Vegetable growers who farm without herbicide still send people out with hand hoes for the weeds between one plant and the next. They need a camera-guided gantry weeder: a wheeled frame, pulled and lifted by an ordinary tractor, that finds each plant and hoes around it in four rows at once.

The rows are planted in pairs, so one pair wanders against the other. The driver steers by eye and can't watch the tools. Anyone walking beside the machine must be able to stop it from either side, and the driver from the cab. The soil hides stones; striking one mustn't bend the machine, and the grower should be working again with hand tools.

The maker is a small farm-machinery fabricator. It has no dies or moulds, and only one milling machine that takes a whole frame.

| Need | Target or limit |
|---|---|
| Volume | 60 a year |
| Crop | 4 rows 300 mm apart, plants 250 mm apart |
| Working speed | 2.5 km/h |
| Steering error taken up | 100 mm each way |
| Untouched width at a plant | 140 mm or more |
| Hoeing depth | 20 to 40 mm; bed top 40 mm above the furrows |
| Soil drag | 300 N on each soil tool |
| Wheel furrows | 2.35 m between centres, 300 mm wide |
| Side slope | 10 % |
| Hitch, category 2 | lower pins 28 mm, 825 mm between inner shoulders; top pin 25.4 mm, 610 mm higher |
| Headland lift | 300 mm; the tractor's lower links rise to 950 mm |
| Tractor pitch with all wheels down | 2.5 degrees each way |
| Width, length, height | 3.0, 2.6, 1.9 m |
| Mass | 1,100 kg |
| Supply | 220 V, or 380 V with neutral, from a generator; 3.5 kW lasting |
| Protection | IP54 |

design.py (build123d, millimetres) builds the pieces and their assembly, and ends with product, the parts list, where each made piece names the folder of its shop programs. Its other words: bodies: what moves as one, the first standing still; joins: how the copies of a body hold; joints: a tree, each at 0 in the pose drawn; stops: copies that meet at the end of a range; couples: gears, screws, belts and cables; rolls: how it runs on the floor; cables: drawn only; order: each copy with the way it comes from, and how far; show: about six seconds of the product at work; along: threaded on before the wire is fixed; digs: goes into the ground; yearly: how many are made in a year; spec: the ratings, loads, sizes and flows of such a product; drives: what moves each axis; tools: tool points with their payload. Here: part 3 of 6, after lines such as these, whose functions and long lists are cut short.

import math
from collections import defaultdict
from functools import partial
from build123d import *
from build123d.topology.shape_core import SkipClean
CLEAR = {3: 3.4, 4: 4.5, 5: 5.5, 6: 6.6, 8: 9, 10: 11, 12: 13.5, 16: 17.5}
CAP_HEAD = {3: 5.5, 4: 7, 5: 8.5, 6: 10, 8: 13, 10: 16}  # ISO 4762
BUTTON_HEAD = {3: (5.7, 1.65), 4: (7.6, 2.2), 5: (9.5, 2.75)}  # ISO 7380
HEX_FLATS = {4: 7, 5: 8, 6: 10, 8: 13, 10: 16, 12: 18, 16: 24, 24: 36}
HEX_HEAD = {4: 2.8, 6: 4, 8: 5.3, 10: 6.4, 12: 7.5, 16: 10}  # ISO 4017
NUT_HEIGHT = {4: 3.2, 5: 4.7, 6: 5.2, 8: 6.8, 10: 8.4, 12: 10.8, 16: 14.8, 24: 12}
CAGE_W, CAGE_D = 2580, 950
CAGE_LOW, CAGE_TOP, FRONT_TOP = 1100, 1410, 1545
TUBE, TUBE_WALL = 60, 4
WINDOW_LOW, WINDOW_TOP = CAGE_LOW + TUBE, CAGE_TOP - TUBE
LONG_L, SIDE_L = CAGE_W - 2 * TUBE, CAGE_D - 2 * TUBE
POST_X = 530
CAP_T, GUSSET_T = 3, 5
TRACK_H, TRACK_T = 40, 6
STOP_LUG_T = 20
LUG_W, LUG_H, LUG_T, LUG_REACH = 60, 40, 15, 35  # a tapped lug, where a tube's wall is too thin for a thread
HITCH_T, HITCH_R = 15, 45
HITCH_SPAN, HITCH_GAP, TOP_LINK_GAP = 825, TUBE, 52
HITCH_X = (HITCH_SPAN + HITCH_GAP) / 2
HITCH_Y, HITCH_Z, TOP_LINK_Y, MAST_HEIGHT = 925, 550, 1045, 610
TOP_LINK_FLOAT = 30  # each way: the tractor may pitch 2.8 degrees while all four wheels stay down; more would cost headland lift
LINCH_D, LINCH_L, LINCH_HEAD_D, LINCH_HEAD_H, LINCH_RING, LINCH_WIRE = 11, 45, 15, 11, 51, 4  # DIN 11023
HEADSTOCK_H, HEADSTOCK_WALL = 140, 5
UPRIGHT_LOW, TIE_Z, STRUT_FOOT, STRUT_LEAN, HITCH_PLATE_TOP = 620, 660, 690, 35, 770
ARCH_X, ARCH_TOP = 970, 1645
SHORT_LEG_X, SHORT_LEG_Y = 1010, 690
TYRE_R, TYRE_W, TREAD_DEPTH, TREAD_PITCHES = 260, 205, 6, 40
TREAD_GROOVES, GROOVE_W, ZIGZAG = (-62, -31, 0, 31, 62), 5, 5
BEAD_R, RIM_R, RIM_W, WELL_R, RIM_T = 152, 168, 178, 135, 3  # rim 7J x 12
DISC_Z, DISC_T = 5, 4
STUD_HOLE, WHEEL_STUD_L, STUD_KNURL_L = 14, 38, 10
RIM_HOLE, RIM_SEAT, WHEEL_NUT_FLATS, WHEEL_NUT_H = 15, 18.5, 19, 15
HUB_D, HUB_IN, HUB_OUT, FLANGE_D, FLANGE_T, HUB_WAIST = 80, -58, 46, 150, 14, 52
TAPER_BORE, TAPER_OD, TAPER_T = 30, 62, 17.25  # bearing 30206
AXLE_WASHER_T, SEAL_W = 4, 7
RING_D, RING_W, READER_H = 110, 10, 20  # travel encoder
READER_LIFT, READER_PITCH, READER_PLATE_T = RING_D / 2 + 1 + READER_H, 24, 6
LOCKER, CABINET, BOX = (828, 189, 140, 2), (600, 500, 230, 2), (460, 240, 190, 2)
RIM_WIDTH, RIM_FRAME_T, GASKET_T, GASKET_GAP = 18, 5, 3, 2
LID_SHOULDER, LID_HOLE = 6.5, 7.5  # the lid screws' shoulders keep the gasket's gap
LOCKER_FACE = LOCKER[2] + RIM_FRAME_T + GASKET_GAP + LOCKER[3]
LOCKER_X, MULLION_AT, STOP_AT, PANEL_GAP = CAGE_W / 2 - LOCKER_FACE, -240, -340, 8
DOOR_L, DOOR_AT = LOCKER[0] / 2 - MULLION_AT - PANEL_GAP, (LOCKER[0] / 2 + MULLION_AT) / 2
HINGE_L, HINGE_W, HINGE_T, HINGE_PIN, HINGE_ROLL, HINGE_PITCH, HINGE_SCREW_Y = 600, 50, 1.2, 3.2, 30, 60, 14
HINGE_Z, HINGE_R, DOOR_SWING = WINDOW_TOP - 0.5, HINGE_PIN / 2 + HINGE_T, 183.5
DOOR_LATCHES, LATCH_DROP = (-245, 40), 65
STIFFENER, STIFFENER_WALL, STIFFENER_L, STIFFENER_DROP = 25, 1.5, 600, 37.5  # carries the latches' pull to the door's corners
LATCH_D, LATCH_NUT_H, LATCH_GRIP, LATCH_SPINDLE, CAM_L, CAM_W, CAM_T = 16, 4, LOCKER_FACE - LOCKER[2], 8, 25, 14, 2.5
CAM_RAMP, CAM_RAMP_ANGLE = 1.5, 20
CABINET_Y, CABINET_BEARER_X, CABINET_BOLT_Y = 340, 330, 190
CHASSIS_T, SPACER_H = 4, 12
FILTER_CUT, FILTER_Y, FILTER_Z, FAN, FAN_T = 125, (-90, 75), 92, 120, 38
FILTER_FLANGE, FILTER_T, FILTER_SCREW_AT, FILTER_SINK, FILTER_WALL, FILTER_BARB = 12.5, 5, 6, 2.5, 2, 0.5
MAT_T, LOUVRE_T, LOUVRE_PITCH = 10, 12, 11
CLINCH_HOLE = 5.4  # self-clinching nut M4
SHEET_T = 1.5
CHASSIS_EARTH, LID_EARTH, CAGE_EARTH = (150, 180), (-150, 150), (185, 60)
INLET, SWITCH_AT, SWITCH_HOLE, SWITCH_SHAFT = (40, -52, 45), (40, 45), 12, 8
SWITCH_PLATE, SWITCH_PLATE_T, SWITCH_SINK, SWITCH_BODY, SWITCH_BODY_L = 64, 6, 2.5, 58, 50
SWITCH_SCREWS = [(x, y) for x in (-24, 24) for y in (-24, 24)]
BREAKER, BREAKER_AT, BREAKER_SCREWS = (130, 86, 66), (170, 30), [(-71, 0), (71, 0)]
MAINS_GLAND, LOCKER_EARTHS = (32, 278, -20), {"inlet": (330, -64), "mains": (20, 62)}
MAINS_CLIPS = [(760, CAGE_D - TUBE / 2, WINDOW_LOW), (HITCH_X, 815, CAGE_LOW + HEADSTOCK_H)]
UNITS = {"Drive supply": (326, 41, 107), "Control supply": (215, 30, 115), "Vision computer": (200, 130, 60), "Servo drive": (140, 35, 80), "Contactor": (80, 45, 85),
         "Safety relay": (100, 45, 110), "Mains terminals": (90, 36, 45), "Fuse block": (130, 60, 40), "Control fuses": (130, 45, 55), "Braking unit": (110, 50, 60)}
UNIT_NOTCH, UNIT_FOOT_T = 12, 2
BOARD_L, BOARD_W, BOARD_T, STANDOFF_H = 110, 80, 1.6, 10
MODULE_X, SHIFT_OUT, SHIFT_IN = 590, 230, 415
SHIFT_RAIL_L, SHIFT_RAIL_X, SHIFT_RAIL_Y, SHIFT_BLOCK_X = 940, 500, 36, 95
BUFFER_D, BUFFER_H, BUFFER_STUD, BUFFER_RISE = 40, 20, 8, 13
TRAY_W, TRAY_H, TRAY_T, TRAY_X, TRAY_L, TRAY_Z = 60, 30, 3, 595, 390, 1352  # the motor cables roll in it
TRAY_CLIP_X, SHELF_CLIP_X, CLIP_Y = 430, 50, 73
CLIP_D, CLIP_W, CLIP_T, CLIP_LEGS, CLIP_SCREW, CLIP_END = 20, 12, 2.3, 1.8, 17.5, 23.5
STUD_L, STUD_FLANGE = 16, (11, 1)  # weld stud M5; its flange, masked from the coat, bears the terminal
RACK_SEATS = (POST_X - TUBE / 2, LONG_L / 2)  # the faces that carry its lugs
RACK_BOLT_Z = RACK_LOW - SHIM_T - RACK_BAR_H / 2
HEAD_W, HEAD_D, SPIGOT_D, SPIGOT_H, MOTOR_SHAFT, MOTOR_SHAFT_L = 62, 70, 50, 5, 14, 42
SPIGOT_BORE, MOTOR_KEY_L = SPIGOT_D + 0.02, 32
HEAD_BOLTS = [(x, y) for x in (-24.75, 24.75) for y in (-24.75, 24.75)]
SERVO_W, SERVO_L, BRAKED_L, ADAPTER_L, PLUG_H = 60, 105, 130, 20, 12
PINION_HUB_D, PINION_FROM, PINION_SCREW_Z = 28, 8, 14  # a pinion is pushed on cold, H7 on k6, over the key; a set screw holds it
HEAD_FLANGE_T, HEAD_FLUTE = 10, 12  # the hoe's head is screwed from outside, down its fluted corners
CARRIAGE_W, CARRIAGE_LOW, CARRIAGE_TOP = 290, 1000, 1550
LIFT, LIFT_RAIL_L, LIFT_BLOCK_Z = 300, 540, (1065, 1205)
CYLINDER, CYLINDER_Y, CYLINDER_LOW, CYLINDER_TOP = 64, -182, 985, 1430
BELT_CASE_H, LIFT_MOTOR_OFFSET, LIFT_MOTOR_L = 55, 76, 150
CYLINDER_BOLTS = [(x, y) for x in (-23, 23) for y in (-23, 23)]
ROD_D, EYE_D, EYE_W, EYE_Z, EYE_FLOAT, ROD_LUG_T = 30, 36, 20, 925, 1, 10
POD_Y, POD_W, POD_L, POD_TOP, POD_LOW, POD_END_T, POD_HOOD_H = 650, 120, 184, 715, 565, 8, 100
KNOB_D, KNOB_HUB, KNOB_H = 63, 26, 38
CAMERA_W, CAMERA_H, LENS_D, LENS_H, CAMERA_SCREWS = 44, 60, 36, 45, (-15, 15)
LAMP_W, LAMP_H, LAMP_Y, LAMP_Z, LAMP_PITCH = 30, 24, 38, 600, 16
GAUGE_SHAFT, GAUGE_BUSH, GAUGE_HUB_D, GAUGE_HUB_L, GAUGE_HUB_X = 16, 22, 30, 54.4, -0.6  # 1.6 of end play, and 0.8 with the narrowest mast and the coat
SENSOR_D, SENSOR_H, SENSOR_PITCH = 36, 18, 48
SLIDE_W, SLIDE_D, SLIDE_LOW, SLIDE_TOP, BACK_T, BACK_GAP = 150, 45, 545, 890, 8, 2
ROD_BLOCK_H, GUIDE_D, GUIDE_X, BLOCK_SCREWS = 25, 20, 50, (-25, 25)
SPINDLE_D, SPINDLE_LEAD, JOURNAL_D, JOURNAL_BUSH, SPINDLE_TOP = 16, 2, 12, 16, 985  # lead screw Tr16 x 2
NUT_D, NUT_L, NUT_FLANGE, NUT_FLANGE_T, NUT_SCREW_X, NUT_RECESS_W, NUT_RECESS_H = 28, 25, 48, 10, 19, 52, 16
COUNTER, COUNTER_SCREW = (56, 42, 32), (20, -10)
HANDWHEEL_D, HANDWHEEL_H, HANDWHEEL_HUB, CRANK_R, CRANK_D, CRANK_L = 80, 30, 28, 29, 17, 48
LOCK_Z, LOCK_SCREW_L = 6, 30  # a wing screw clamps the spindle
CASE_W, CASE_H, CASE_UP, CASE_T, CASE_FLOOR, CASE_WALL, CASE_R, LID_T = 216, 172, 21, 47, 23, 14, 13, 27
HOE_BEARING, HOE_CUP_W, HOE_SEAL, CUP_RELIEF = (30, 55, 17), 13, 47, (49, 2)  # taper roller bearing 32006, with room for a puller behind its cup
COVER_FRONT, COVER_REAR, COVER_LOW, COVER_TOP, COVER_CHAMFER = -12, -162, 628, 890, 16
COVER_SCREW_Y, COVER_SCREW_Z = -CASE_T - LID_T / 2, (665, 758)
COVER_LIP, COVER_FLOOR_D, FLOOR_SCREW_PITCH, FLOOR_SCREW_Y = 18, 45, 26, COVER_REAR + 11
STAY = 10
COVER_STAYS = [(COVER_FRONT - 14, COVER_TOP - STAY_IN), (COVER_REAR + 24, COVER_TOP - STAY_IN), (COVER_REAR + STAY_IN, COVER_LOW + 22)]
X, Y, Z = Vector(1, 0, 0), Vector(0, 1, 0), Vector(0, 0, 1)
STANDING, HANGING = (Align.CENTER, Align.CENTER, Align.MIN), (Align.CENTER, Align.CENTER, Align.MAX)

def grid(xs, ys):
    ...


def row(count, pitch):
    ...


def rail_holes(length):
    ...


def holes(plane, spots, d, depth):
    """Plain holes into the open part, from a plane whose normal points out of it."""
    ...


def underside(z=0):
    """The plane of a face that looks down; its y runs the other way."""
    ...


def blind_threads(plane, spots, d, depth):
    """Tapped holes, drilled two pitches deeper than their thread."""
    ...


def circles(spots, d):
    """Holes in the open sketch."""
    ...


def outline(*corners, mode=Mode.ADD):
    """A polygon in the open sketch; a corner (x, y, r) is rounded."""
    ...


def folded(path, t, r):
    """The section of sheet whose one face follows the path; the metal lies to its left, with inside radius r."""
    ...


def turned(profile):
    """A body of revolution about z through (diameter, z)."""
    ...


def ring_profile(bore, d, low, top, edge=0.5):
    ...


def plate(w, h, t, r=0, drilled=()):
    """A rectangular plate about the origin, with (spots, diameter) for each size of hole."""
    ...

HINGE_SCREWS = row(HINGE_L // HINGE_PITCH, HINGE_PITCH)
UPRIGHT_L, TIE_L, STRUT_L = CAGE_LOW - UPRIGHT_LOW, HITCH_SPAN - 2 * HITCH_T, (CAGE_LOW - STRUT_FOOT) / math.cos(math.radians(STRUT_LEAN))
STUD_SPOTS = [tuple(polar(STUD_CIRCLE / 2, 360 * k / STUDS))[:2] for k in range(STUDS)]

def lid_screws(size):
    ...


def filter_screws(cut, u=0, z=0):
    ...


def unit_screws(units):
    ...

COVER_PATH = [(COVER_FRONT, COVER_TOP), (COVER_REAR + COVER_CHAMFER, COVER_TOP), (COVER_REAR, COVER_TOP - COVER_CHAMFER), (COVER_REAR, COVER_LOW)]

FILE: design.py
FLOOR_SCREWS = grid(row(8, FLOOR_SCREW_PITCH), [FLOOR_SCREW_Y])


def make_tool_cover():
    with BuildPart() as cover:
        with BuildSketch(Plane.YZ):
            folded([*COVER_PATH, (COVER_REAR + COVER_LIP, COVER_LOW)], SHEET_T, SHEET_T)
        extrude(amount=CASE_W / 2, both=True)
        holes(Plane.XY.offset(COVER_LOW + SHEET_T), FLOOR_SCREWS, CLINCH_HOLE, SHEET_T)
    return cover.part


def make_cover_stay():
    """Welded into the cover, it takes the screws of both sides"""
    with BuildPart() as stay:
        Box(STAY, STAY, CASE_W)
        for end in (Plane.XY.offset(CASE_W / 2), underside(-CASE_W / 2)):
            blind_threads(end, [(0, 0)], 5, 10.5)
    return stay.part


def make_cover_floor():
    """Keeps thrown soil off the motor."""
    return plate(CASE_W - 2, COVER_FLOOR_D, SHEET_T, 3, [([(x, y - COVER_REAR - COVER_FLOOR_D / 2) for x, y in FLOOR_SCREWS], CLEAR[4])])


def make_cover_side():
    """A field of slanted vents that narrows downward, and an inspection slot."""
    vents = [(COVER_REAR + 20 + 22 * column + 11 * (k % 2), COVER_TOP - 26 - 14 * k) for k in range(15) for column in range(6) if 22 * column + 11 * (k % 2) <= 112 - 7.5 * k]
    with BuildPart() as side:
        with BuildSketch():
            outline(COVER_PATH[0], (*COVER_PATH[1], 2 * SHEET_T), (*COVER_PATH[2], 2 * SHEET_T), (*COVER_PATH[3], 2 * SHEET_T), (COVER_FRONT, COVER_LOW, 5))
            with Locations(*vents):
                SlotOverall(17, 6, rotation=-25, mode=Mode.SUBTRACT)
            outline((-32, 745, 5), (-50, 745, 5), (-88, 678, 5), (-32, 678, 5), mode=Mode.SUBTRACT)
            circles(grid([COVER_SCREW_Y], COVER_SCREW_Z) + COVER_STAYS, CLEAR[5])
        extrude(amount=SHEET_T)
    return side.part


# ================================================================ bought parts
def hexagon(flats, low, height):
    """A chamfered hexagon in the open part."""
    corner, edge = flats / math.cos(math.pi / 6), min(0.05 * flats, height / 5)
    with BuildPart(mode=Mode.PRIVATE) as body:
        add(turned([(0, low), (flats, low), (corner, low + edge), (corner, low + height - edge), (flats, low + height), (0, low + height)]))
        with BuildSketch(Plane.XY.offset(low)):
            RegularPolygon(flats / 2 - 0.01, 6, major_radius=False)
        extrude(amount=height, mode=Mode.INTERSECT)
    add(body.part)


def socket(top, flats, depth):
    with BuildSketch(Plane.XY.offset(top), mode=Mode.PRIVATE) as key:
        RegularPolygon(flats / 2, 6, major_radius=False)
    extrude(key.sketch, amount=-depth, mode=Mode.SUBTRACT)


def shank(d, length):
    return [(d, 0), (d, 0.6 - length), (d - 1.2, -length), (0, -length)]


def make_cap_screw(d, length):
    with BuildPart() as screw:
        add(turned([(0, d), (CAP_HEAD[d] - 0.2 * d, d), (CAP_HEAD[d], 0.9 * d), (CAP_HEAD[d], 0), *shank(d, length)]))
        socket(d, 0.8 * d, 0.55 * d)
    return screw.part


def make_button_screw(d, length):
    head, high = BUTTON_HEAD[d]
    with BuildPart() as screw:
        add(turned([(0, high), (0.5 * head, high), (head, 0.3 * high, 0.5 * high), (head, 0), *shank(d, length)]))
        socket(high, 0.6 * d, 0.6 * high)
    return screw.part


def make_hex_bolt(d, length):
    with BuildPart() as bolt:
        hexagon(HEX_FLATS[d], 0, HEX_HEAD[d])
        add(turned([(0, 0), *shank(d, length)]))
    return bolt.part


def make_set_screw(d, length):
    with BuildPart() as screw:
        add(turned([(0, 0), *shank(d, length)]))
        socket(0, 0.5 * d, min(0.4 * length, 0.8 * d))
    return screw.part


def make_nut(d, high=None):
    with BuildPart() as nut:
        hexagon(HEX_FLATS[d], 0, high or NUT_HEIGHT[d])
        Hole(d / 2)
    return nut.part


def make_lock_nut(d):
    flats, high = HEX_FLATS[d], NUT_HEIGHT[d]
    with BuildPart() as nut:
        hexagon(flats, 0, high)
        with Locations((0, 0, high)):
            Cone(0.47 * flats, 0.4 * flats, max(0.3 * d, 1.8), align=STANDING)
        Hole(d / 2)
    return nut.part


def make_ring(bore, d, height):
    """Washers, spacers, plain bushes and bearing rings."""
    return turned(ring_profile(bore, d, 0, height, min(0.3, height / 8)))


def make_flanged_bush(bore, d, length, flange):
    """The flange lies under z = 0."""
    return turned([(bore + 0.04, -2), (flange, -2), (flange, 0), (d, 0), (d, length - 0.5), (d - 1, length), (bore + 0.04, length)])


def make_pin(d, length):
    return turned([(0, 0), (d - 1, 0), (d, 0.5), (d, length - 0.5), (d - 1, length), (0, length)])


def make_linch_pin():
    """Its head rests on z = 0; the hitch pin ends toward +y."""
    with BuildPart() as pin:
        add(turned([(0, LINCH_HEAD_H), (LINCH_HEAD_D, LINCH_HEAD_H, 3.5), (LINCH_HEAD_D, 0), (LINCH_D, 0), (LINCH_D, 6.5 - LINCH_L), (LINCH_D / 2, -LINCH_L), (0, -LINCH_L)]))
        holes(Plane.YZ.offset(LINCH_HEAD_D), [(0, LINCH_HEAD_H / 2)], LINCH_WIRE + 0.3, 2 * LINCH_HEAD_D)
    return pin.part


def make_linch_ring():
    """Snapped shut against the pin's side."""
    r, out = (LINCH_RING - LINCH_WIRE) / 2, (LINCH_HEAD_D + LINCH_WIRE) / 2
    low = math.sqrt(r * r - out * out) + r
    lean = math.degrees(math.asin((LINCH_D + LINCH_WIRE + 0.1) / 2 / low))
    with BuildPart() as ring:
        with BuildLine(Plane((0, 0, LINCH_HEAD_H / 2), x_dir=X, z_dir=-Y.rotate(Axis.X, lean))) as path:
            Line((0.5, 0), (out, 0))
            ThreePointArc((out, 0), (0, -low), (-out, 0))
            Line((-out, 0), (-0.5, 0))
            fillet([v for v in path.vertices() if abs(v.X) > 1], 1.5 * LINCH_WIRE)
        with BuildSketch(Plane((0.5, 0, LINCH_HEAD_H / 2), z_dir=X)):
            Circle(LINCH_WIRE / 2)
        sweep(path=path.line)
    return ring.part


def make_key(wide, high, long, _):
    with BuildPart() as key:
        with BuildSketch():
            SlotOverall(long, wide)
        extrude(amount=high)
    return key.part


def make_ball_inner(bore, d, wide):
    return make_ring(bore, bore + 0.32 * (d - bore), wide)


def make_ball_outer(bore, d, wide):
    return make_ring(bore + 0.32 * (d - bore) + 0.1, d, wide)


def make_taper_cup():
    return turned([(49.8, 0), (TAPER_OD - 2, 0), (TAPER_OD, 1), (TAPER_OD, 14), (56.7, 14)])


def make_taper_cone():
    """The inner ring with its rollers and cage."""
    return turned([(TAPER_BORE, 1.25), (38, 1.25), (38, 3), (51.2, 3), (56.6, 14), (45, 15), (45, TAPER_T), (TAPER_BORE + 2, TAPER_T), (TAPER_BORE, TAPER_T - 1)])

def make_hoe_cup():
    _, d, _ = HOE_BEARING
    return turned([(44.1, 0), (d - 2, 0), (d, 1), (d, HOE_CUP_W), (51.6, HOE_CUP_W)])


def make_hoe_cone():
    """The inner ring with its rollers and cage."""
    bore, _, wide = HOE_BEARING
    return turned([(bore, 0), (36, 0), (36, 2), (45.2, 2), (51.5, HOE_CUP_W), (41, 14), (41, wide), (bore + 2, wide), (bore, wide - 1)])


def make_shaft_seal(shaft, d):
    """DIN 3760 AS; the air side lies on z = 0."""
    return turned([(shaft + 3, 0), (d - 1, 0), (d, 0.7), (d, SEAL_W - 0.7), (d - 1, SEAL_W), (d - 4, SEAL_W), (d - 4, 2), (shaft + 4.5, 2),
                   (shaft + 4.5, 6.5), (shaft + 3, 6.5), (shaft, 5), (shaft + 2.8, 2), (shaft, 0.7), (shaft, 0.3)])


def tyre_section(crown, flank):
    """The outside of the casing in the open sketch, as (radius, z)."""
    bead = RIM_W / 2
    half = [(BEAD_R, bead), (RIM_R + 1, bead), (200, flank + 2.5, 60), (crown, flank - 9, 28)]
    outline(*[(r, -z, *rest) for r, z, *rest in half], *half[::-1])


def tread_block(k):
    """One zigzag block of the k-th rib."""
    pitch, edges = 2 * math.pi * TYRE_R / TREAD_PITCHES, (-TYRE_W / 2 + 10, *TREAD_GROOVES, TYRE_W / 2 - 10)
    swing = lambda z: 0 if abs(z) > TREAD_GROOVES[-1] else ZIGZAG * (-1) ** k
    side = lambda z, off: [(-pitch / 2 + 2, z + off - swing(z)), (0, z + off + swing(z)), (pitch / 2 - 2, z + off - swing(z))][::1 if swing(z) else 2]
    with BuildPart() as block:
        with BuildSketch(Plane.XZ.rotated((0, 0, -10))):
            tyre_section(TYRE_R, TYRE_W / 2 + 3)
        revolve(axis=Axis.Z, revolution_arc=20)
        with BuildSketch(Plane.YZ.offset(TYRE_R - (14 if 0 < k < len(TREAD_GROOVES) else 28))):
            outline(*side(edges[k], GROOVE_W / 2), *side(edges[k + 1], -GROOVE_W / 2)[::-1])
        extrude(amount=40, mode=Mode.INTERSECT)
    return block.part


def make_tyre():
    with BuildPart() as casing:
        with BuildSketch(Plane.XZ):
            tyre_section(TYRE_R - TREAD_DEPTH, TYRE_W / 2)
            outline((BEAD_R - 5, -74), (175, -78), (205, -90, 20), (241, -78, 20), (241, 78, 20), (205, 90, 20), (175, 78), (BEAD_R - 5, 74), mode=Mode.SUBTRACT)
        revolve(axis=Axis.Z)
    ribs = [tread_block(k) for k in range(len(TREAD_GROOVES) + 1)]
    with SkipClean():
        return casing.part.fuse(*[block.rotate(Axis.Z, 360 * (n + k % 2 / 2) / TREAD_PITCHES) for k, block in enumerate(ribs) for n in range(TREAD_PITCHES)])


VALVE_AT = Plane((-WELL_R - 6, 0, 55), z_dir=(1, 0, 1))


def on_seat(d):
    """How far over the rim's disc a 60 degree seat has this diameter."""
    return (d - RIM_SEAT) / 2 / math.tan(math.radians(30))


def make_wheel_nut():
    nose, root = RIM_HOLE + 0.5, WHEEL_NUT_FLATS - 0.2
    with BuildPart() as nut:
        hexagon(WHEEL_NUT_FLATS, on_seat(root), WHEEL_NUT_H - on_seat(root))
        add(turned([(0, on_seat(nose)), (nose, on_seat(nose)), (root, on_seat(root)), (0, on_seat(root))]))
        Hole(6)
    return nut.part


def make_wheel_stud():
    """Its knurl is drawn as a plain press fit"""
    knurl = STUD_HOLE + 0.06
    return turned([(0, 4), (20, 4), (22, 3), (22, 0), (knurl, 0), (knurl, 1 - STUD_KNURL_L), (12, -STUD_KNURL_L), *shank(12, WHEEL_STUD_L)[1:]])


def make_rim():
    bead = RIM_W / 2
    half = [(WELL_R, 45), (BEAD_R, 62), (BEAD_R, bead), (RIM_R - 2, bead), (RIM_R, bead + 8)]
    with BuildPart() as rim:
        with BuildSketch(Plane.XZ):
            folded([(r, -z) for r, z in half[::-1]] + half, RIM_T, 1.5)
            folded([(HUB_D / 2 + 0.1, DISC_Z), (FLANGE_D / 2 + 5, DISC_Z), (WELL_R - 1.5, DISC_Z + 22)], DISC_T, 10)
        revolve(axis=Axis.Z)
        with BuildSketch():
            with PolarLocations(108, 8, 22.5):
                Triangle(a=34, b=36, c=36, rotation=90)
            with Locations(*STUD_SPOTS):
                Circle(RIM_HOLE / 2)
        extrude(amount=40, mode=Mode.SUBTRACT)
        with Locations(Plane.XY.offset(DISC_Z + DISC_T)), Locations(*STUD_SPOTS):
            Cone(RIM_HOLE / 2, RIM_SEAT / 2, -on_seat(RIM_HOLE), align=HANGING, mode=Mode.SUBTRACT)
        holes(VALVE_AT.offset(10), [(0, 0)], 11.3, 20)
    return rim.part


def make_valve():
    return turned([(0, -5), (11.3, -5), (11.3, 8), (8, 20), (8, 24), (9.5, 24), (9.5, 34), (0, 34)])


def make_encoder_reader():
    with BuildPart() as reader:
        Box(22, 36, READER_H, align=HANGING)
        fillet(reader.edges().filter_by(Axis.Z), 2)
        holes(Plane.XY, grid([0], row(2, READER_PITCH)), 4, 9)
    return reader.part


def rail_section(size, play):
    w, n, h = size["w"] / 2 + play, size["waist"] / 2 + play, size["h"]
    half = [(w, -play), (w, h * 0.45), (n, h * 0.58), (n, h * 0.68), (w, h * 0.8), (w, h * 0.95 + play), (w - h * 0.05, h + play)]
    outline(*half, *[(-y, z) for y, z in half[::-1]])


def make_rail(size, length):
    with BuildPart() as rail:
        with BuildSketch(Plane.YZ):
            rail_section(size, 0)
        extrude(amount=length / 2, both=True)
        top, spots = Plane.XY.offset(size["h"]), grid(rail_holes(length), [0])
        holes(top, spots, size["screw"] + 1, size["h"])
        holes(top, spots, CAP_HEAD[size["screw"]] + 1, size["sink"])
    return rail.part


def block_threads(size):
    return grid(row(2, size["along"]), row(2, size["across"]))


def make_rail_block(size):
    with BuildPart() as block:
        with Locations((0, 0, size["h"] / 4)):
            Box(size["steel"], size["block_w"], size["top"] - size["h"] / 4, align=STANDING)
            Box(size["block_l"], size["block_w"] - 1.5, size["top"] - size["h"] / 4 - 1.5, align=STANDING)  # end caps with wipers
        with BuildSketch(Plane.YZ):
            rail_section(size, 0.05)
        extrude(amount=size["block_l"], both=True, mode=Mode.SUBTRACT)
        holes(Plane.XY.offset(size["top"]), block_threads(size), size["screw"], size["deep"])
    return block.part


def make_buffer(d, high, thread, length):
    return turned([(0, high), (d - 4, high), (d, high - 2), (d, 0), *shank(thread, length)])


MOTOR_AXIS_Z = SERVO_W / 2 + 1 - HEAD_D


def make_gear_head(fluted=False):
    """Its flange lies on z = 0; the motor joins it at +x."""
    with BuildPart() as head:
        Box(HEAD_W, HEAD_W, HEAD_D, align=HANGING)
        chamfer(head.edges().filter_by(Axis.Z), 2)
        Cylinder(SPIGOT_D / 2, SPIGOT_H, align=STANDING)
        with BuildSketch(Plane((HEAD_W / 2, 0, MOTOR_AXIS_Z), x_dir=Y, z_dir=X)):
            Circle(SERVO_W / 2 - 2)
        extrude(amount=ADAPTER_L)
        if fluted:
            with BuildSketch(Plane.XY.offset(-HEAD_FLANGE_T)), GridLocations(HEAD_W, HEAD_W, 2, 2):
                RectangleRounded(2 * HEAD_FLUTE, 2 * HEAD_FLUTE, 5)
            extrude(amount=-HEAD_D, mode=Mode.SUBTRACT)
        holes(Plane.XY, HEAD_BOLTS, CLEAR[5] if fluted else 5, 12)
        holes(Plane.XY.offset(SPIGOT_H), [(0, 0)], 17.06, 30)
    return head.part


def make_gear_head_shaft():
    with BuildPart() as shaft:
        add(turned([(0, -25), (17, -25), (17, PINION_FROM), (MOTOR_SHAFT, PINION_FROM), (MOTOR_SHAFT, MOTOR_SHAFT_L - 0.5), (MOTOR_SHAFT - 1, MOTOR_SHAFT_L), (0, MOTOR_SHAFT_L)]))
        with BuildSketch(Plane((MOTOR_SHAFT / 2 - 3, 0, (PINION_FROM + MOTOR_SHAFT_L) / 2), x_dir=Z, z_dir=X)):
            SlotOverall(MOTOR_KEY_L, 5)
        extrude(amount=5)
    return shaft.part


def make_servo_motor(length=SERVO_L):
    """Stands on its flange; the plug for power, brake and encoder points to +x."""
    with BuildPart() as motor:
        Box(SERVO_W, SERVO_W, length - 25, align=STANDING)
        chamfer(motor.edges().filter_by(Axis.Z), 7)
        Cylinder(SERVO_W / 2 - 3, length, align=STANDING)
        with Locations((SERVO_W / 2 + PLUG_H, 0, length - 20)):
            Box(PLUG_H + 8, 24, 30, align=(Align.MAX, Align.CENTER, Align.CENTER))
    return motor.part


BARREL_L = CYLINDER_TOP - CYLINDER_LOW
ROD_NOSE = 35


def make_lift_cylinder():
    """Hangs from z = 0: belt case, slotted barrel with its wiper, and the motor beside it."""
    with BuildPart() as body:
        with Locations((0, -LIFT_MOTOR_OFFSET / 2, 0)):
            Box(CYLINDER + 4, CYLINDER + LIFT_MOTOR_OFFSET, BELT_CASE_H, align=HANGING)
        fillet(body.edges().filter_by(Axis.Z), 6)
        with BuildSketch(Plane.XY.offset(-BELT_CASE_H)):
            RectangleRounded(CYLINDER, CYLINDER, 8)
            with PolarLocations(CYLINDER / 2, 4), GridLocations(0, 28, 1, 2):
                Rectangle(6, 4, mode=Mode.SUBTRACT)
        extrude(amount=BELT_CASE_H - BARREL_L)
        add(Pos(0, -LIFT_MOTOR_OFFSET) * underside(-BELT_CASE_H).location * make_servo_motor(LIFT_MOTOR_L))
        holes(Plane.XY, CYLINDER_BOLTS, 8, 18)
        holes(Plane.XY.offset(ROD_NOSE + LIFT + 40 - BARREL_L), [(0, 0)], 44.1, LIFT + 40)  # the ball nut's way
        holes(Plane.XY.offset(ROD_NOSE - BARREL_L), [(0, 0)], ROD_D + 0.1, ROD_NOSE)
    return body.part


def make_lift_rod():
    """Drawn about its eye, with the ball nut on top; the eye's spherical bush is drawn as a plain bore"""
    nut = CYLINDER_LOW - EYE_Z + ROD_NOSE + LIFT
    with BuildPart() as rod:
        add(turned([(0, 30), (ROD_D, 30), (ROD_D, nut), (44, nut), (44, nut + 40), (0, nut + 40)]))
        Cylinder(EYE_W / 2 - 1, 32, align=STANDING)
        Cylinder(EYE_D / 2, EYE_W, rotation=(0, 90, 0))
        holes(Plane.YZ.offset(EYE_W / 2), [(0, 0)], 16.1, EYE_W)
    return rod.part


SPINDLE_FOOT, SPINDLE_NECK = ROD_BLOCK_H + 2, SLIDE_TOP - SLIDE_LOW - ROD_BLOCK_H - 2.2


def make_lead_screw():
    top = SPINDLE_TOP - SLIDE_LOW
    return turned([(0, 5), (JOURNAL_D, 5), (JOURNAL_D, SPINDLE_FOOT), (SPINDLE_D, SPINDLE_FOOT), (SPINDLE_D, SPINDLE_NECK), (JOURNAL_D, SPINDLE_NECK), (JOURNAL_D, top), (0, top)])


def make_lead_nut():
    with BuildPart() as nut:
        Cylinder(NUT_FLANGE / 2, NUT_FLANGE_T, align=STANDING)
        Box(NUT_FLANGE, SLIDE_D - 9, NUT_FLANGE_T, align=STANDING, mode=Mode.INTERSECT)
        Cylinder(NUT_D / 2, NUT_L, align=HANGING)
        Hole(SPINDLE_D / 2 + 0.02)
        holes(Plane.XY.offset(NUT_FLANGE_T), grid((-NUT_SCREW_X, NUT_SCREW_X), [0]), CLEAR[5], NUT_FLANGE_T)
    return nut.part


def make_counter():
    with BuildPart() as counter:
        with Locations((0, BACK_GAP, 0)):
            Box(*COUNTER, align=STANDING)
        fillet(counter.edges().filter_by(Axis.Z), 8)
        chamfer(counter.edges().group_by(Axis.Z)[-1], 2)
        top = Plane.XY.offset(COUNTER[2])
        holes(top, [(0, 0)], JOURNAL_D + 0.1, COUNTER[2])
        holes(top, [COUNTER_SCREW], CLEAR[4], COUNTER[2])
        with Locations((0, BACK_GAP - COUNTER[1] / 2, COUNTER[2] / 2)):
            Box(28, 2, 10, mode=Mode.SUBTRACT)  # the window of its number drums
    return counter.part


def make_handwheel():
    """A dished disc with a crank handle; the handle's turning sleeve is drawn as one with it"""
    rim, web = HANDWHEEL_H - 13, HANDWHEEL_H - 6
    with BuildPart() as wheel:
        add(turned([(0, 0), (HANDWHEEL_HUB, 0), (HANDWHEEL_HUB, rim, 3), (HANDWHEEL_D, rim, 5), (HANDWHEEL_D, HANDWHEEL_H, 3), (2 * CRANK_R - CRANK_D, HANDWHEEL_H), (HANDWHEEL_HUB, web), (0, web)]))
        with Locations((0, -CRANK_R, HANDWHEEL_H)):
            add(turned([(0, 0), (CRANK_D - 4, 0), (CRANK_D, CRANK_L, 6), (0, CRANK_L)]))
        holes(Plane.XY.offset(20), [(0, 0)], JOURNAL_D + 0.02, 20)
        holes(Plane.YZ.offset(HANDWHEEL_HUB / 2), [(0, 8)], 5, HANDWHEEL_HUB / 2)
    return wheel.part


def make_pod_knob():
    """A five-lobed grip on its hub."""
    with BuildPart() as knob:
        add(turned([(0, KNOB_H), (KNOB_HUB, KNOB_H), (KNOB_HUB, 0), *shank(10, 30)]))
        with BuildSketch(Plane.XY.offset(KNOB_H)) as lobes:
            Circle(KNOB_D / 2)
            with PolarLocations(0.62 * KNOB_D, 5):
                Circle(0.22 * KNOB_D, mode=Mode.SUBTRACT)
            fillet(lobes.vertices(), 0.07 * KNOB_D)
        extrude(amount=-0.45 * KNOB_H)
    return knob.part


LID_SHANK = [(LID_SHOULDER, 0), (LID_SHOULDER, -GASKET_GAP - BOX[3]), (5, -GASKET_GAP - BOX[3]), *shank(5, 10)[1:]]


def make_lid_screw():
    """The O-ring under its head is left out"""
    with BuildPart() as screw:
        add(turned([(0, 3), (5.5, 3), (11, 1, 1.5), (11, 0), *LID_SHANK]))
        socket(3, 3, 1.8)
    return screw.part


def make_lock_screw():
    with BuildPart() as screw:
        add(turned([(0, 6.5), (9, 6.5), (11, 0), *shank(5, LOCK_SCREW_L)]))
        with BuildSketch(Plane.XZ):
            outline((-4, 1), (4, 1), (13, 6, 3), (13, 13, 3), (0, 6), (-13, 13, 3), (-13, 6, 3))
        extrude(amount=1.3, both=True)
    return screw.part


def make_hinge_leaf(side):
    """A leaf toward side x y, with every other knuckle; its back lies on z = 0."""
    with BuildPart() as leaf:
        with BuildSketch(Plane.YZ):
            with Locations((side * HINGE_W / 4, HINGE_T / 2)):
                Rectangle(HINGE_W / 2, HINGE_T)
            with Locations((0, HINGE_R)):
                Circle(HINGE_R)
        extrude(amount=HINGE_L / 2, both=True)
        with Locations(*grid(row(HINGE_L // HINGE_ROLL, HINGE_ROLL)[side > 0::2], [0])):
            Box(HINGE_ROLL + 0.2, 2 * HINGE_R + 0.6, 5 * HINGE_R, mode=Mode.SUBTRACT)
        if side > 0:
            holes(Plane.XY.offset(HINGE_T), grid(HINGE_SCREWS, [HINGE_SCREW_Y]), CLEAR[4], HINGE_T)
        with Locations(Plane((0, 0, HINGE_R), z_dir=X)):
            Cylinder(HINGE_PIN / 2, HINGE_L) if side > 0 else Cylinder(HINGE_PIN / 2 + 0.03, HINGE_L, mode=Mode.SUBTRACT)
    return leaf.part


def make_latch_body():
    bore = LATCH_SPINDLE + 0.1
    return turned([(bore, 3), (19, 3), (22, 1), (22, 0), (LATCH_D, 0), (LATCH_D, 0.1 - LATCH_GRIP), (bore, 0.1 - LATCH_GRIP)])


def make_latch_wing():
    with BuildPart() as wing:
        add(turned([(0, 12), (13, 12), (16, 3.1), (LATCH_SPINDLE, 3.1), (LATCH_SPINDLE, -LATCH_GRIP - CAM_T), (0, -LATCH_GRIP - CAM_T)]))
        with BuildSketch(Plane.XZ):
            outline((-7, 4), (7, 4), (22, 9, 3), (22, 20, 4), (-22, 20, 4), (-22, 9, 3))
        extrude(amount=2.5, both=True)
    return wing.part


def make_latch_cam():
    """Its ramps draw the door in behind the rim; its square seat and its screw are left out"""
    with BuildPart() as cam:
        with BuildSketch(Plane.XY.offset(-LATCH_GRIP - CAM_T)):
            with Locations((0, (CAM_W / 2 - CAM_L) / 2)):
                SlotOverall(CAM_L + CAM_W / 2, CAM_W, rotation=90)
        extrude(amount=CAM_T - CAM_RAMP)
        extrude(cam.faces().sort_by(Axis.Z)[-1], amount=CAM_RAMP, taper=90 - CAM_RAMP_ANGLE)
        with Locations((0, 0, -LATCH_GRIP)):
            Cylinder(CAM_W / 2 - 1, CAM_T, align=HANGING)
        holes(Plane.XY.offset(-LATCH_GRIP), [(0, 0)], LATCH_SPINDLE, CAM_T)
    return cam.part


def make_clinch_nut():
    return turned([(4, -0.9), (CLINCH_HOLE, -0.9), (CLINCH_HOLE, 0), (7.9, 0), (7.9, 2), (4, 2)])


def make_weld_stud():
    d, high = STUD_FLANGE
    return turned([(0, 0), (d, 0), (d, high), (5, high), (5, STUD_L - 0.5), (4, STUD_L), (0, STUD_L)])


LUG_PALM, LUG_PALM_T, LUG_BARREL, LUG_BARREL_L, LUG_TAIL = 8.5, 1.7, 4.8, 7, 15.75


def make_ring_terminal():
    """The wire leaves along +x."""
    with BuildPart() as terminal:
        with BuildSketch():
            Circle(LUG_PALM / 2)
            Rectangle(LUG_TAIL - LUG_BARREL_L + 2, 4, align=(Align.MIN, Align.CENTER))
            circles([(0, 0)], 5.3)
        extrude(amount=LUG_PALM_T)
        with BuildSketch(Plane((LUG_TAIL, 0, LUG_BARREL / 2 + 0.1), z_dir=-X)):
            Circle(LUG_BARREL / 2)
        extrude(amount=LUG_BARREL_L)
    return terminal.part


CLIP_R = CLIP_D / 2 + CLIP_T


def make_cable_clip():
    """Stands on its screw's axis, with the cable along y at -x; band and rubber are drawn as one"""
    with BuildPart() as clip:
        with BuildSketch(Plane.XZ):
            with Locations((-CLIP_SCREW, CLIP_R)):
                Circle(CLIP_R)
            outline((-CLIP_SCREW, 0), (CLIP_END - CLIP_SCREW, 0), (CLIP_END - CLIP_SCREW, CLIP_LEGS), (-CLIP_SCREW, CLIP_LEGS))
            circles([(-CLIP_SCREW, CLIP_R)], CLIP_D)
        extrude(amount=CLIP_W / 2, both=True)
        holes(Plane.XY.offset(CLIP_LEGS), [(0, 0)], 5.3, CLIP_LEGS)
    return clip.part


def make_camera():
    with BuildPart() as camera:
        Box(CAMERA_W, CAMERA_W, CAMERA_H, align=HANGING)
        chamfer(camera.edges().filter_by(Axis.Z), 3)
        Cylinder(LENS_D / 2, CAMERA_H + LENS_H, align=HANGING)
        holes(Plane.XY.offset(2 - CAMERA_H - LENS_H), [(0, 0)], LENS_D - 6, 2)
        holes(Plane.XY, grid(CAMERA_SCREWS, [0]), 4, 8)
    return camera.part


def make_lamp_bar():
    with BuildPart() as lamp:
        Box(POD_L, LAMP_W, LAMP_H)
        fillet(lamp.edges().filter_by(Axis.X), 3)
        holes(Plane.XY.offset(1.5 - LAMP_H / 2), grid(row(8, 21), [0]), 16, 1.5)
        for s in (-1, 1):
            holes(Plane(X * s * POD_L / 2, x_dir=Y, z_dir=X * s), grid(row(2, LAMP_PITCH), [0]), 5, 14)
    return lamp.part


def make_angle_sensor():
    with BuildPart() as sensor:
        with BuildSketch():
            SlotCenterToCenter(SENSOR_PITCH, 14)
        extrude(amount=4)
        Cylinder(SENSOR_D / 2, SENSOR_H, align=STANDING)
        holes(Plane.XY.offset(2), [(0, 0)], GAUGE_BUSH + 2, 2)
        holes(Plane.XY.offset(4), grid(row(2, SENSOR_PITCH), [0]), CLEAR[4], 4)
    return sensor.part


def make_unit(name):
    """An electrical unit: its case, a block for its terminals, and a foot at each end that is screwed from above"""
    length, width, height = UNITS[name]
    ends = grid(row(2, length - UNIT_NOTCH), [0])
    with BuildPart() as unit:
        Box(length, width, height - 8, align=STANDING)
        Box(0.65 * length, min(width - 6, 36), height, align=STANDING)
        with Locations((0, 0, UNIT_FOOT_T)), Locations(*ends):
            Box(UNIT_NOTCH, UNIT_NOTCH, height, align=STANDING, mode=Mode.SUBTRACT)
        holes(Plane.XY.offset(UNIT_FOOT_T), ends, CLEAR[4], UNIT_FOOT_T)
    return unit.part


def make_standoff():
    with BuildPart() as post:
        hexagon(5.5, 0, STANDOFF_H)
        Hole(1.5)
    return post.part


def make_fan():
    """Hangs from z = 0, in the sleeve of its filter's frame."""
    with BuildPart() as fan:
        with BuildSketch():
            RectangleRounded(FAN, FAN, 4)
            Circle(FAN / 2 - 2, mode=Mode.SUBTRACT)
        extrude(amount=-FAN_T)
        with Locations((0, 0, -FAN_T)):
            Cylinder(0.2 * FAN, FAN_T - 4, align=STANDING)
            Box(FAN - 2, 6, 3, align=STANDING)
            Box(6, FAN - 2, 3, align=STANDING)
        with Locations((0, 0, -FAN_T / 2)), PolarLocations(0.31 * FAN, 7):
            Box(0.29 * FAN, 0.25 * FAN, 1.5, rotation=(40, 0, 0))
    return fan.part


def make_filter_frame(cut):
    """A sleeve for the wall's cut-out, and a flange with a finger grid; its gasket, drawn as its back, lies on z = 0"""
    size = cut + 2 * FILTER_FLANGE
    with BuildPart() as frame:
        add(plate(size - 2, size - 2, FILTER_WALL, 2))
        with BuildSketch(Plane.XY.offset(FILTER_WALL)):
            RectangleRounded(size, size, 2)
        extrude(amount=FILTER_T - FILTER_WALL)
        with BuildSketch(), GridLocations(cut / 2 - 2, 9.5, 2, int((cut - 5) / 9.5)):
            Rectangle(cut / 2 - 4, 8)
        extrude(amount=FILTER_T, mode=Mode.SUBTRACT)
        with BuildSketch():
            RectangleRounded(cut - 0.6, cut - 0.6, 4)
            RectangleRounded(cut - FILTER_CUT + FAN, cut - FILTER_CUT + FAN, 4, mode=Mode.SUBTRACT)
        extrude(amount=-10)
        holes(Plane.XY.offset(FILTER_T), filter_screws(cut), CLEAR[4], FILTER_T)
        holes(Plane.XY.offset(FILTER_T), filter_screws(cut), 8, FILTER_SINK)
    return frame.part


def make_filter_mat(cut):
    return plate(cut + 2 * FILTER_FLANGE, cut + 2 * FILTER_FLANGE, MAT_T, 2)


def make_filter_cover(cut):
    """It unclips by hand from two barbed tabs, and frees the mat; the louvres shed water outward and toward -y"""
    inside, seat = cut / 2 + FILTER_FLANGE + 0.1, FILTER_T + MAT_T
    size, window, tip = 2 * (inside + FILTER_WALL), cut + 7, inside - 0.1 - FILTER_BARB
    with BuildPart() as cover:
        with BuildSketch(Plane.XY.offset(0.3)):
            RectangleRounded(size, size, 4)
            RectangleRounded(2 * inside, 2 * inside, 2, mode=Mode.SUBTRACT)
            with GridLocations(20, 2 * inside, 2, 2):
                Rectangle(1, 3 * FILTER_WALL, mode=Mode.SUBTRACT)
        extrude(amount=seat - 0.3)
        with BuildSketch(Plane.XY.offset(seat)):
            RectangleRounded(size, size, 4)
            Rectangle(window, window, mode=Mode.SUBTRACT)
        extrude(amount=LOUVRE_T)
        chamfer(cover.faces().sort_by(Axis.Z)[-1].outer_wire().edges(), 3)
        with BuildSketch(Plane.YZ):
            for s in (-1, 1):
                outline((s * inside, 0.3), (s * tip, FILTER_WALL - 0.5), (s * tip, FILTER_WALL), (s * inside, FILTER_WALL))
        extrude(amount=9, both=True)
        with BuildSketch(Plane.YZ), Locations((0, seat + LOUVRE_T / 2)), GridLocations(LOUVRE_PITCH, 0, window // LOUVRE_PITCH, 1):
            Rectangle(1.25 * LOUVRE_T, 1.5, rotation=-45)
        extrude(amount=window / 2, both=True)
    return cover.part


def make_switch_plate():
    with BuildPart() as front:
        add(plate(SWITCH_PLATE, SWITCH_PLATE, SWITCH_PLATE_T, 3, [([(0, 0)], SWITCH_SHAFT + 0.1), (SWITCH_SCREWS, CLEAR[4])]))
        holes(Plane.XY.offset(SWITCH_PLATE_T), SWITCH_SCREWS, 8, SWITCH_SINK)
    return front.part


def make_switch_knob():
    """Stands on its plate; a padlock through its grip holds it off"""
    tip = -SWITCH_PLATE_T - LOCKER[3] - 6
    with BuildPart() as knob:
        add(turned([(0, 8), (38, 8, 2), (38, 0.1), (SWITCH_SHAFT, 0.1), (SWITCH_SHAFT, tip), (0, tip)]))
        with BuildSketch(Plane.YZ):
            outline((-22, 2), (22, 2), (22, 26, 4), (-22, 26, 4))
            circles([(10, 17)], 8)
        extrude(amount=5, both=True)
    return knob.part


def make_switch_body():
    """Hangs behind the panel, with its terminals shrouded"""
    with BuildPart() as body:
        Box(SWITCH_BODY, SWITCH_BODY, SWITCH_BODY_L, align=HANGING)
        fillet(body.edges().filter_by(Axis.Z), 4)
        holes(Plane.XY, [(0, 0)], SWITCH_SHAFT + 0.1, 7)
        holes(Plane.XY, SWITCH_SCREWS, 4, 12)
    return body.part


def make_breaker():
    """In a shroud that leaves only its toggle and test button bare; the cables enter at its ends"""
    length, width, height = BREAKER
    with BuildPart() as breaker:
        add(plate(length + 2 * UNIT_NOTCH, width, UNIT_FOOT_T, 4, [(BREAKER_SCREWS, CLEAR[4])]))
        Box(*BREAKER, align=STANDING)
        chamfer(breaker.edges().group_by(Axis.Z)[-1], 5)
        with Locations((0, 0, height)):
            Box(45, 72, 6, align=STANDING)
            with Locations((6, 0)):
                Box(8, 66, 18, align=STANDING)
            with Locations((-13, 26)):
                Cylinder(4, 8, align=STANDING)
    return breaker.part


GLANDS = {16: (19, 23, 10), 20: (24, 27, 13), 32: (36, 36, 21), 40: (46, 44, 28)}  # spanner size, height, thickest cable
GLAND_THREAD, GLAND_NUT_H, GLAND_TAIL = 9, 5, {16: 70, 32: 110}


def make_gland(d, tail=0):
    """The spiral of a flexible tail is drawn as a plain cone"""
    flats, high, cable = GLANDS[d]
    with BuildPart() as gland:
        hexagon(flats, 0, 0.25 * high)
        hexagon(flats, 0.32 * high, 0.35 * high)
        add(turned([*([(0, tail), (cable + 2.5, tail), (cable + 5, high)] if tail else [(0, high), (cable + 3, high)]), (0.95 * flats, 0.72 * high), (0.95 * flats, 0), *shank(d, GLAND_THREAD)]))
        Hole(cable / 2 + 0.2)
    return gland.part


def make_capped_entry(d):
    flats, high, _ = GLANDS[d]
    with BuildPart() as entry:
        hexagon(flats, 0, 0.25 * high)
        add(turned([(0, high), (0.95 * flats, high, 5), (0.95 * flats, 0), *shank(d, GLAND_THREAD)]))
    return entry.part


def make_gland_nut(d):
    with BuildPart() as nut:
        hexagon(GLANDS[d][0] + 3, 0, GLAND_NUT_H)
        Hole(d / 2)
    return nut.part


def make_socket(d):
    """A keyed panel socket with its threaded body behind the panel."""
    with BuildPart() as body:
        hexagon(GLANDS[d][0], 0, 4)
        add(turned([(0, 6), (d - 8, 6), (d - 8, 0.8 * d), (d - 2, 0.8 * d), (d - 2, 0), *shank(d, GLAND_THREAD)]))
        with Locations((d / 2 - 4.5, 0, 6)):
            Box(2, 2, 0.8 * d - 6, align=STANDING)
    return body.part


def make_stop_body():
    return turned([(0, 4), (18.3, 4), (18.3, 11), (29.5, 11, 1.2), (29.5, 0), (22, 0), (22, -13), (0, -13)])


def make_stop_head():
    return turned([(0, 39), (40, 39, 9.5), (40, 20, 1.5), (18.2, 20), (18.2, 9), (0, 9)])


def make_stop_contacts():
    with BuildPart() as contacts:
        with Locations((0, 0, -13)):
            Box(29.5, 29.5, 6, align=HANGING)
            with GridLocations(10, 0, 2, 1):
                Box(9.7, 38, 34, align=HANGING)
    return contacts.part


# ================================================================ putting it together
PLACES, BODIES, JOINS, FASTENERS = defaultdict(list), {"frame": []}, [], {}
JOINTS, STOPS, COUPLES, DRIVES, TOOLS, WHEELS, CABLES = [], [], [], [], [], [], []
STANDARDS = {"Cap screw": "ISO4762", "Button screw": "ISO7380", "Hex bolt": "ISO4017", "Set screw": "ISO4026", "Nut": "ISO4032", "Lock nut": "ISO10511"}
# Screws without a lock nut or jam nut go in with medium threadlocker, which is not drawn


def xyz(vector):
    return [round(v, 4) + 0.0 for v in Vector(vector)]


def at(origin, z_dir=Z, x_dir=None):
    """A place by its origin and axes."""
    return Plane(Vector(origin), x_dir=x_dir or (Y if abs(Vector(z_dir).X) > 0.9 else X), z_dir=z_dir).location


def sideways(x, y=0, z=0):
    """For a plate drawn in y and z; it grows toward +x."""
    return at((x, y, z), X, Y)


def rearward(y, x=0, z=0):
    """For a plate drawn in x and z; it grows toward the rear."""
    return at((x, y, z), -Y, X)


class Stage:
    """A subassembly that is built on its own, in its own coordinates."""

    def __init__(self, name, frame=Location(), body="frame"):
        self.name, self.frame, self.body, self.steps = name, frame, body, []

    def point(self, *p):
        return xyz((self.frame * Pos(*p)).position)

    def way(self, direction):
        return xyz(Vector(self.point(*direction)) - self.frame.position)

    def stage(self, name, frame=Location(), body=None):
        return Stage(f"{self.name} {name}", self.frame * frame, body or self.body)

    def seen_from(self, frame, body=None):
        """The same subassembly in other coordinates."""
        view = Stage(self.name, self.frame * frame, body or self.body)
        view.steps = self.steps
        return view

    def copy(self, piece, place, body=None):
        PLACES[piece].append(self.frame * place)
        name = f"{piece}-{len(PLACES[piece])}"
        BODIES.setdefault(body or self.body, []).append(name)
        return name

    def step(self, names, way, travel):
        self.steps.append({"put": names, "from": self.way(way), "travel": travel} if self.steps else {"put": names})
        return names

    def put(self, piece, place, way=Z, travel=150, body=None, **joins):
        """Adds one copy; weld=[...], press=[...] and the like name what it is joined to."""
        name = self.step([self.copy(piece, place, body)], way, travel)[0]
        JOINS.extend([name, other, how] for how, others in joins.items() for other in others)
        return name

    def comes_by(self, *moves):
        """Gives the last step a way of several straight moves, from its place outward."""
        self.steps[-1] = {"put": self.steps[-1]["put"], "path": [self.way(move) for move in moves]}

    def many(self, piece, places, way=Z, travel=150, body=None):
        return self.step([self.copy(piece, place, body) for place in places], way, travel)

    def unit(self, parts, way=Z, travel=150):
        """The parts of one bought unit, as (piece, place, body), go in together."""
        return self.step([self.copy(*part) for part in parts], way, travel)

    def screws(self, kind, d, length, points, axis, body=None):
        """Screws or nuts that bear at the points and come from along the axis."""
        piece = f"{kind} M{d}" + (f"x{length}" if length else "")
        FASTENERS[piece] = STANDARDS[kind] + piece[len(kind):]
        return self.many(piece, [at(p, axis) for p in points], axis, (length or 2 * d) + 10, body)

    def fit(self, other, way, travel=300):
        self.steps.append({"group": other.name, "steps": other.steps})
        self.steps.append({"put": ["@" + other.name], "from": self.way(way), "travel": travel})

    def joint(self, name, kind, on, point, axis, **words):
        JOINTS.append({"name": name, "type": kind, "on": on, "moves": name, "at": self.point(*point), "axis": self.way(axis), **words})

    def set_bolt(self, d, length, tip, seat, out, nut=None):
        """A bolt whose tip bears on the work, with a jam nut on the seat, which lies that far out."""
        pair = self.stage(f"set bolt {len(self.steps)}")
        pair.screws("Hex bolt", d, length, [Vector(tip) + out * length], out)
        if nut:
            pair.put(nut, at(Vector(tip) + out * seat, out))
        else:
            pair.screws("Nut", d, 0, [Vector(tip) + out * seat], out)
        pair.steps[-1].update({"from": self.way(-out), "travel": length})
        self.fit(pair, out, length + 10)

    def on_stud(self, piece, thick, point, out, heading):
        """A terminal or clip, and its lock nut, on a weld stud."""
        seat = Vector(point) + out * STUD_FLANGE[1]
        self.put(piece, at(seat, out, heading), out, 20)
        self.screws("Lock nut", 5, 0, [seat + out * thick], out)

    def clinch(self, points, out, sheet):
        JOINS.extend([nut, sheet, "press"] for nut in self.many("Clinch nut", [at(p, out) for p in points], out, 20))

    def gland(self, piece, d, point, out, wall):
        self.put(piece, at(point, out), out, 40)
        self.put(f"Gland nut M{d}", at(Vector(point) - out * wall, -out), -out, 20)

def weld_cage(cage):
    edge, rear, front = CAGE_W / 2 - TUBE / 2, TUBE / 2, CAGE_D - TUBE / 2
    low, top = CAGE_LOW + TUBE / 2, CAGE_TOP - TUBE / 2
    across = lambda y, z: at((-LONG_L / 2, y, z), X, Y)
    along = lambda x, z: at((x, TUBE, z), Y, -X)
    long, posts, rims = {}, {}, {}
    for y, face in ((rear, -Y), (front, Y)):
        long[y, low] = cage.put("Long tube", across(y, low), face)
        if y == front:
            for s in (-1, 1):
                bearer = cage.put("Cabinet bearer", along(s * CABINET_BEARER_X, low), weld=[long[rear, low], long[front, low]])
                for v in row(2, 2 * CABINET_BOLT_Y):
                    cage.put("Tapped lug", at((s * (CABINET_BEARER_X - (TUBE + LUG_W) / 2), CABINET_Y + v, WINDOW_LOW - LUG_T), Z, X * s), weld=[bearer])
                if s < 0:
                    cage.put("Weld stud", Pos(BEARER_EARTH), weld=[bearer])
            bearers = {s: cage.put("Hitch bearer", along(s * HITCH_X, CAGE_LOW + HEADSTOCK_H / 2), weld=[long[rear, low], long[front, low]]) for s in (-1, 1)}
            for s in (-1, 1):
                cage.put("Bearer cap", rearward(TUBE, s * HITCH_X, (WINDOW_LOW + CAGE_LOW + HEADSTOCK_H - 2) / 2), -Y, weld=[bearers[s]])
        window = [cage.put("Window post", Pos(s * (HITCH_X if y == front else POST_X), y, WINDOW_LOW), weld=[long[y, low]]) for s in (-1, 1)]
        long[y, top] = cage.put("Long tube" if y == front else "Top rear tube", across(y, top), weld=window)
        posts[y] = dict(zip((-1, 1), window))
    for s in (-1, 1):
        for x, z in ((SHORT_LEG_X, low), (ARCH_X, top)):
            cage.put("Leg bearer", along(s * x, z), Z if z == top else -Z, weld=[long[rear, z], long[front, z]])
        posts[s, rear] = cage.put("Rear post", Pos(s * edge, rear, CAGE_LOW) * Rot(0, 0, 180), X * s, weld=[long[rear, low], long[rear, top]])
        posts[s, front] = cage.put("Front post", Pos(s * edge, front, CAGE_LOW), X * s, weld=[long[front, low], long[front, top]])
    cage.put("Long tube", across(front, FRONT_TOP - TUBE / 2), weld=[posts[-1, front], posts[1, front]])
    for s in (-1, 1):
        ends = [posts[s, rear], posts[s, front]]
        sill, head = (cage.put(piece, along(s * edge, z), X * s, weld=ends) for piece, z in (("Side tube", low), ("Left hinge tube" if s < 0 else "Right hinge tube", top)))
        cage.put("Post cap", Pos(s * edge, front, FRONT_TOP), weld=[posts[s, front]])
        cage.put("Post cap", Pos(s * edge, front, CAGE_LOW - CAP_T), -Z, weld=[posts[s, front]])
        cage.put("Corner gusset", at((s * (edge + 15) + GUSSET_T / 2, CAGE_D - TUBE, CAGE_TOP), -X, -Y), X * s, weld=[posts[s, front], head])
        for x, post in zip(RACK_SEATS, (posts[rear][s], posts[s, rear])):
            cage.put("Tapped lug", at((s * (x - LUG_W / 2), 0, RACK_BOLT_Z), Y, X * s), -Y, weld=[post])
        tray = cage.put("Cable tray", Pos(s * TRAY_X, TUBE + TRAY_W, TRAY_Z) * Rot(0, 0, 180), weld=[long[rear, top]])
        cage.put("Weld stud", Pos(s * TRAY_CLIP_X, CLIP_Y + CLIP_SCREW, TRAY_Z + TRAY_T), weld=[tray])
        locker = cage.stage(f"locker {s}", locker_frame(s))
        tub_name, _, rims[s] = weld_tub(locker, "Locker", LOCKER, "Switch locker" if s > 0 else None)
        for spot in LOCKER_EARTHS.values() if s > 0 else ():
            locker.put("Weld stud", Pos(*spot, LOCKER[3]), weld=[tub_name])
        cage.fit(locker, X * s, 200)
        JOINS.append([tub_name, sill, "weld"])
    for frame, z in ((Pos(0, 0, CAGE_TOP), top), (Pos(0, 0, CAGE_LOW) * Rot(0, 180, 0), low)):
        out = Z if z == top else -Z
        track = cage.put("Track", frame, out, weld=[long[rear, z]])
        for s in (-1, 1):
            cage.put("Track end", frame * sideways(s * (CAGE_W - GUSSET_T) / 2 - GUSSET_T / 2, (TUBE + TRACK_T) / 2, (TRACK_H + TRACK_T) / 2), out, weld=[track])
            cage.put("Rail pad", frame * Pos(s * SHIFT_RAIL_X, SHIFT_RAIL_Y, TRACK_T), out, weld=[track])
        for x, way in BUFFERS[-1] + BUFFERS[1][:1] if z == top else ():  # the middle lug serves both carriages
            cage.put("Stop lug", frame * sideways(x - STOP_LUG_T * (way > 0)), weld=[track])
    weld_headstock(cage, long[front, low], bearers, posts[front])
    for foot, tube_name in zip(MAINS_CLIPS, (long[front, low], bearers[1])):
        cage.put("Weld stud", Pos(foot), travel=30, weld=[tube_name])
    return rims


def weld_headstock(cage, sill, bearers, posts):
    front, lean = CAGE_D - TUBE / 2, Z.rotate(Axis.X, STRUT_LEAN)
    beam = cage.put("Hitch beam", at((-HITCH_SPAN / 2, CAGE_D - HEADSTOCK_H / 2, WINDOW_LOW + TUBE / 2), X, Y), Y, 200, weld=[sill, *bearers.values(), *posts.values()])
    inner = []
    for s in (-1, 1):
        JOINS.append([bearers[s], posts[s], "weld"])
        upright = cage.put("Hitch upright", Pos(s * HITCH_X, front, UPRIGHT_LOW) * Rot(0, 0, 180), -Z, weld=[sill])
        cage.put("Post cap", Pos(s * HITCH_X, front, UPRIGHT_LOW - CAP_T), -Z, weld=[upright])
        strut = cage.put("Hitch strut", at((s * HITCH_X, CAGE_D - TUBE, STRUT_FOOT), lean, X.cross(lean)), X * s, weld=[upright, bearers[s]])
        clevis = [cage.put("Lower hitch plate", sideways(s * HITCH_X + e * (HITCH_GAP + HITCH_T) / 2 - HITCH_T / 2), X * e, weld=[upright, strut]) for e in (-s, s)]
        inner.append(clevis[0])
    cage.put("Hitch tie", at((-TIE_L / 2, front, TIE_Z), X, Y), Y, weld=inner)
    for s in (-1, 1):
        lug = cage.put("Top link plate", sideways(s * (TOP_LINK_GAP + HITCH_T) / 2 - HITCH_T / 2, TOP_LINK_Y, HITCH_Z + MAST_HEIGHT), Y, weld=[sill, beam])
    cage.joint("top link float", "turn-slide", "frame", (0, TOP_LINK_Y, HITCH_Z + MAST_HEIGHT), Y, about=xyz(X), range=[-TOP_LINK_FLOAT, TOP_LINK_FLOAT], holds_by="load")
    STOPS.extend({"joint": "top link float.slide", "at": end, "between": ["Top link pin-1", lug]} for end in (-TOP_LINK_FLOAT, TOP_LINK_FLOAT))


BEARER_EARTH = Vector(-CABINET_BEARER_X, CABINET_Y + CAGE_EARTH[0] + 80, WINDOW_LOW)
# the seats of the shift buffers, and the way they point
BUFFERS = {s: [(s * (MODULE_X + SHIFT_OUT + CARRIAGE_W / 2 + BUFFER_H), -s), (s * (MODULE_X - SHIFT_IN - CARRIAGE_W / 2 - BUFFER_H), s)] for s in (-1, 1)}


def locker_frame(s):
    return at((s * LOCKER_X, CAGE_D / 2, WINDOW_LOW + LOCKER[1] / 2), X * s, Y)


def weld_tub(stage, name, size, variant=None):
    """A variant has a tub and a +x end of its own."""
    length, _, height, t = size
    shell = stage.put(f"{variant or name} tub", Location())
    ends = [stage.put(f"{kind} end", sideways(s * (length - t) / 2 - t / 2), X * s, weld=[shell]) for s, kind in ((-1, name), (1, variant or name))]
    return shell, ends, stage.put(f"{name} rim", Pos(0, 0, height), weld=[shell, *ends])


def close_tub(stage, name, size, earthed=False):
    seat = size[2] + RIM_FRAME_T
    stage.put(f"{name} gasket", Pos(0, 0, seat), travel=30)
    if earthed:
        lid = stage.stage("lid", Pos(0, 0, seat + GASKET_GAP))
        lid.put("Weld stud", at((*LID_EARTH, 0), -Z), -Z, weld=[lid.put(f"{name} lid", Location())])
        lid.on_stud("Ring terminal", LUG_PALM_T, (*LID_EARTH, 0), -Z, -Y)
        stage.fit(lid, Z, 50)
    else:
        stage.put(f"{name} lid", Pos(0, 0, seat + GASKET_GAP), travel=30)
    stage.many("Lid screw", [Pos(x, y, seat + GASKET_GAP + size[3]) for x, y in lid_screws(size)], travel=20)


def fit_chassis(stage, name, units, z):
    chassis = stage.stage("chassis", Pos(0, 0, z))
    chassis.put(name, Location())
    for piece, x, y, turn in units:
        chassis.put(piece, Pos(x, y, CHASSIS_T) * Rot(0, 0, turn))
    chassis.screws("Cap screw", 4, 6, [(x, y, CHASSIS_T + UNIT_FOOT_T) for x, y in unit_screws(units)], Z)
    chassis.steps[-1]["travel"] = max(UNITS[piece][2] for piece, *_ in units)
    return chassis


def fit_door(locker, side, s):
    """A flap on a friction hinge, held shut by two quarter-turn latches."""
    name, t = f"{side} door", LOCKER[3]
    door = locker.stage(name, Pos(DOOR_AT, 0, LOCKER_FACE), name)
    upright = lambda x, up: Pos(x, s * up, 0) * Rot(0, 0, 90 - 90 * s)
    flap, hinge = door.put("Locker door", Pos(0, 0, -t) if s > 0 else Rot(180, 0, 0)), upright(0, HINGE_Z - WINDOW_LOW - LOCKER[1] / 2)
    door.put("Door stiffener", at((-STIFFENER_L / 2, -s * STIFFENER_DROP, -t - STIFFENER / 2), X, Y), -Z, weld=[flap])
    leaves = door.unit([("Door leaf", hinge, None), ("Frame leaf", hinge, "frame")], Z, 30)
    JOINS.append([leaves[0], flap, "weld"])
    latches = {f"{name} latch {k + 1}": upright(x, -LATCH_DROP) for k, x in enumerate(DOOR_LATCHES)}
    for latch, place in latches.items():
        pair = door.unit([("Latch body", place, None), ("Latch wing", place, latch)], Z, 30)
        door.put("Latch nut", place * Pos(0, 0, -t - LATCH_NUT_H), -Z, 20)
        door.seen_from(place).joint(latch, "hinge", name, (0, 0, 0), Z, range=[0, 90], holds_by=pair)
    locker.fit(door, Z, 100)
    pin = locker.seen_from(Pos(DOOR_AT, 0, LOCKER_FACE) * hinge)
    pin.screws("Button screw", 4, 6, [(x, HINGE_SCREW_Y, HINGE_T) for x in HINGE_SCREWS], Z)
    pin.joint(name, "hinge", "frame", (0, 0, HINGE_R), -X, range=[0, DOOR_SWING], after=dict.fromkeys(latches, 90), holds_by=leaves)
    for x, (latch, place) in zip(DOOR_LATCHES, latches.items()):  # the cams are reached through the opening of the stop panel
        locker.put("Latch cam", Pos(DOOR_AT, 0, LOCKER_FACE) * place, body=latch)
        locker.comes_by(-Z * 20, (STOP_AT - DOOR_AT - x, s * LATCH_DROP, 0), Z * 100)
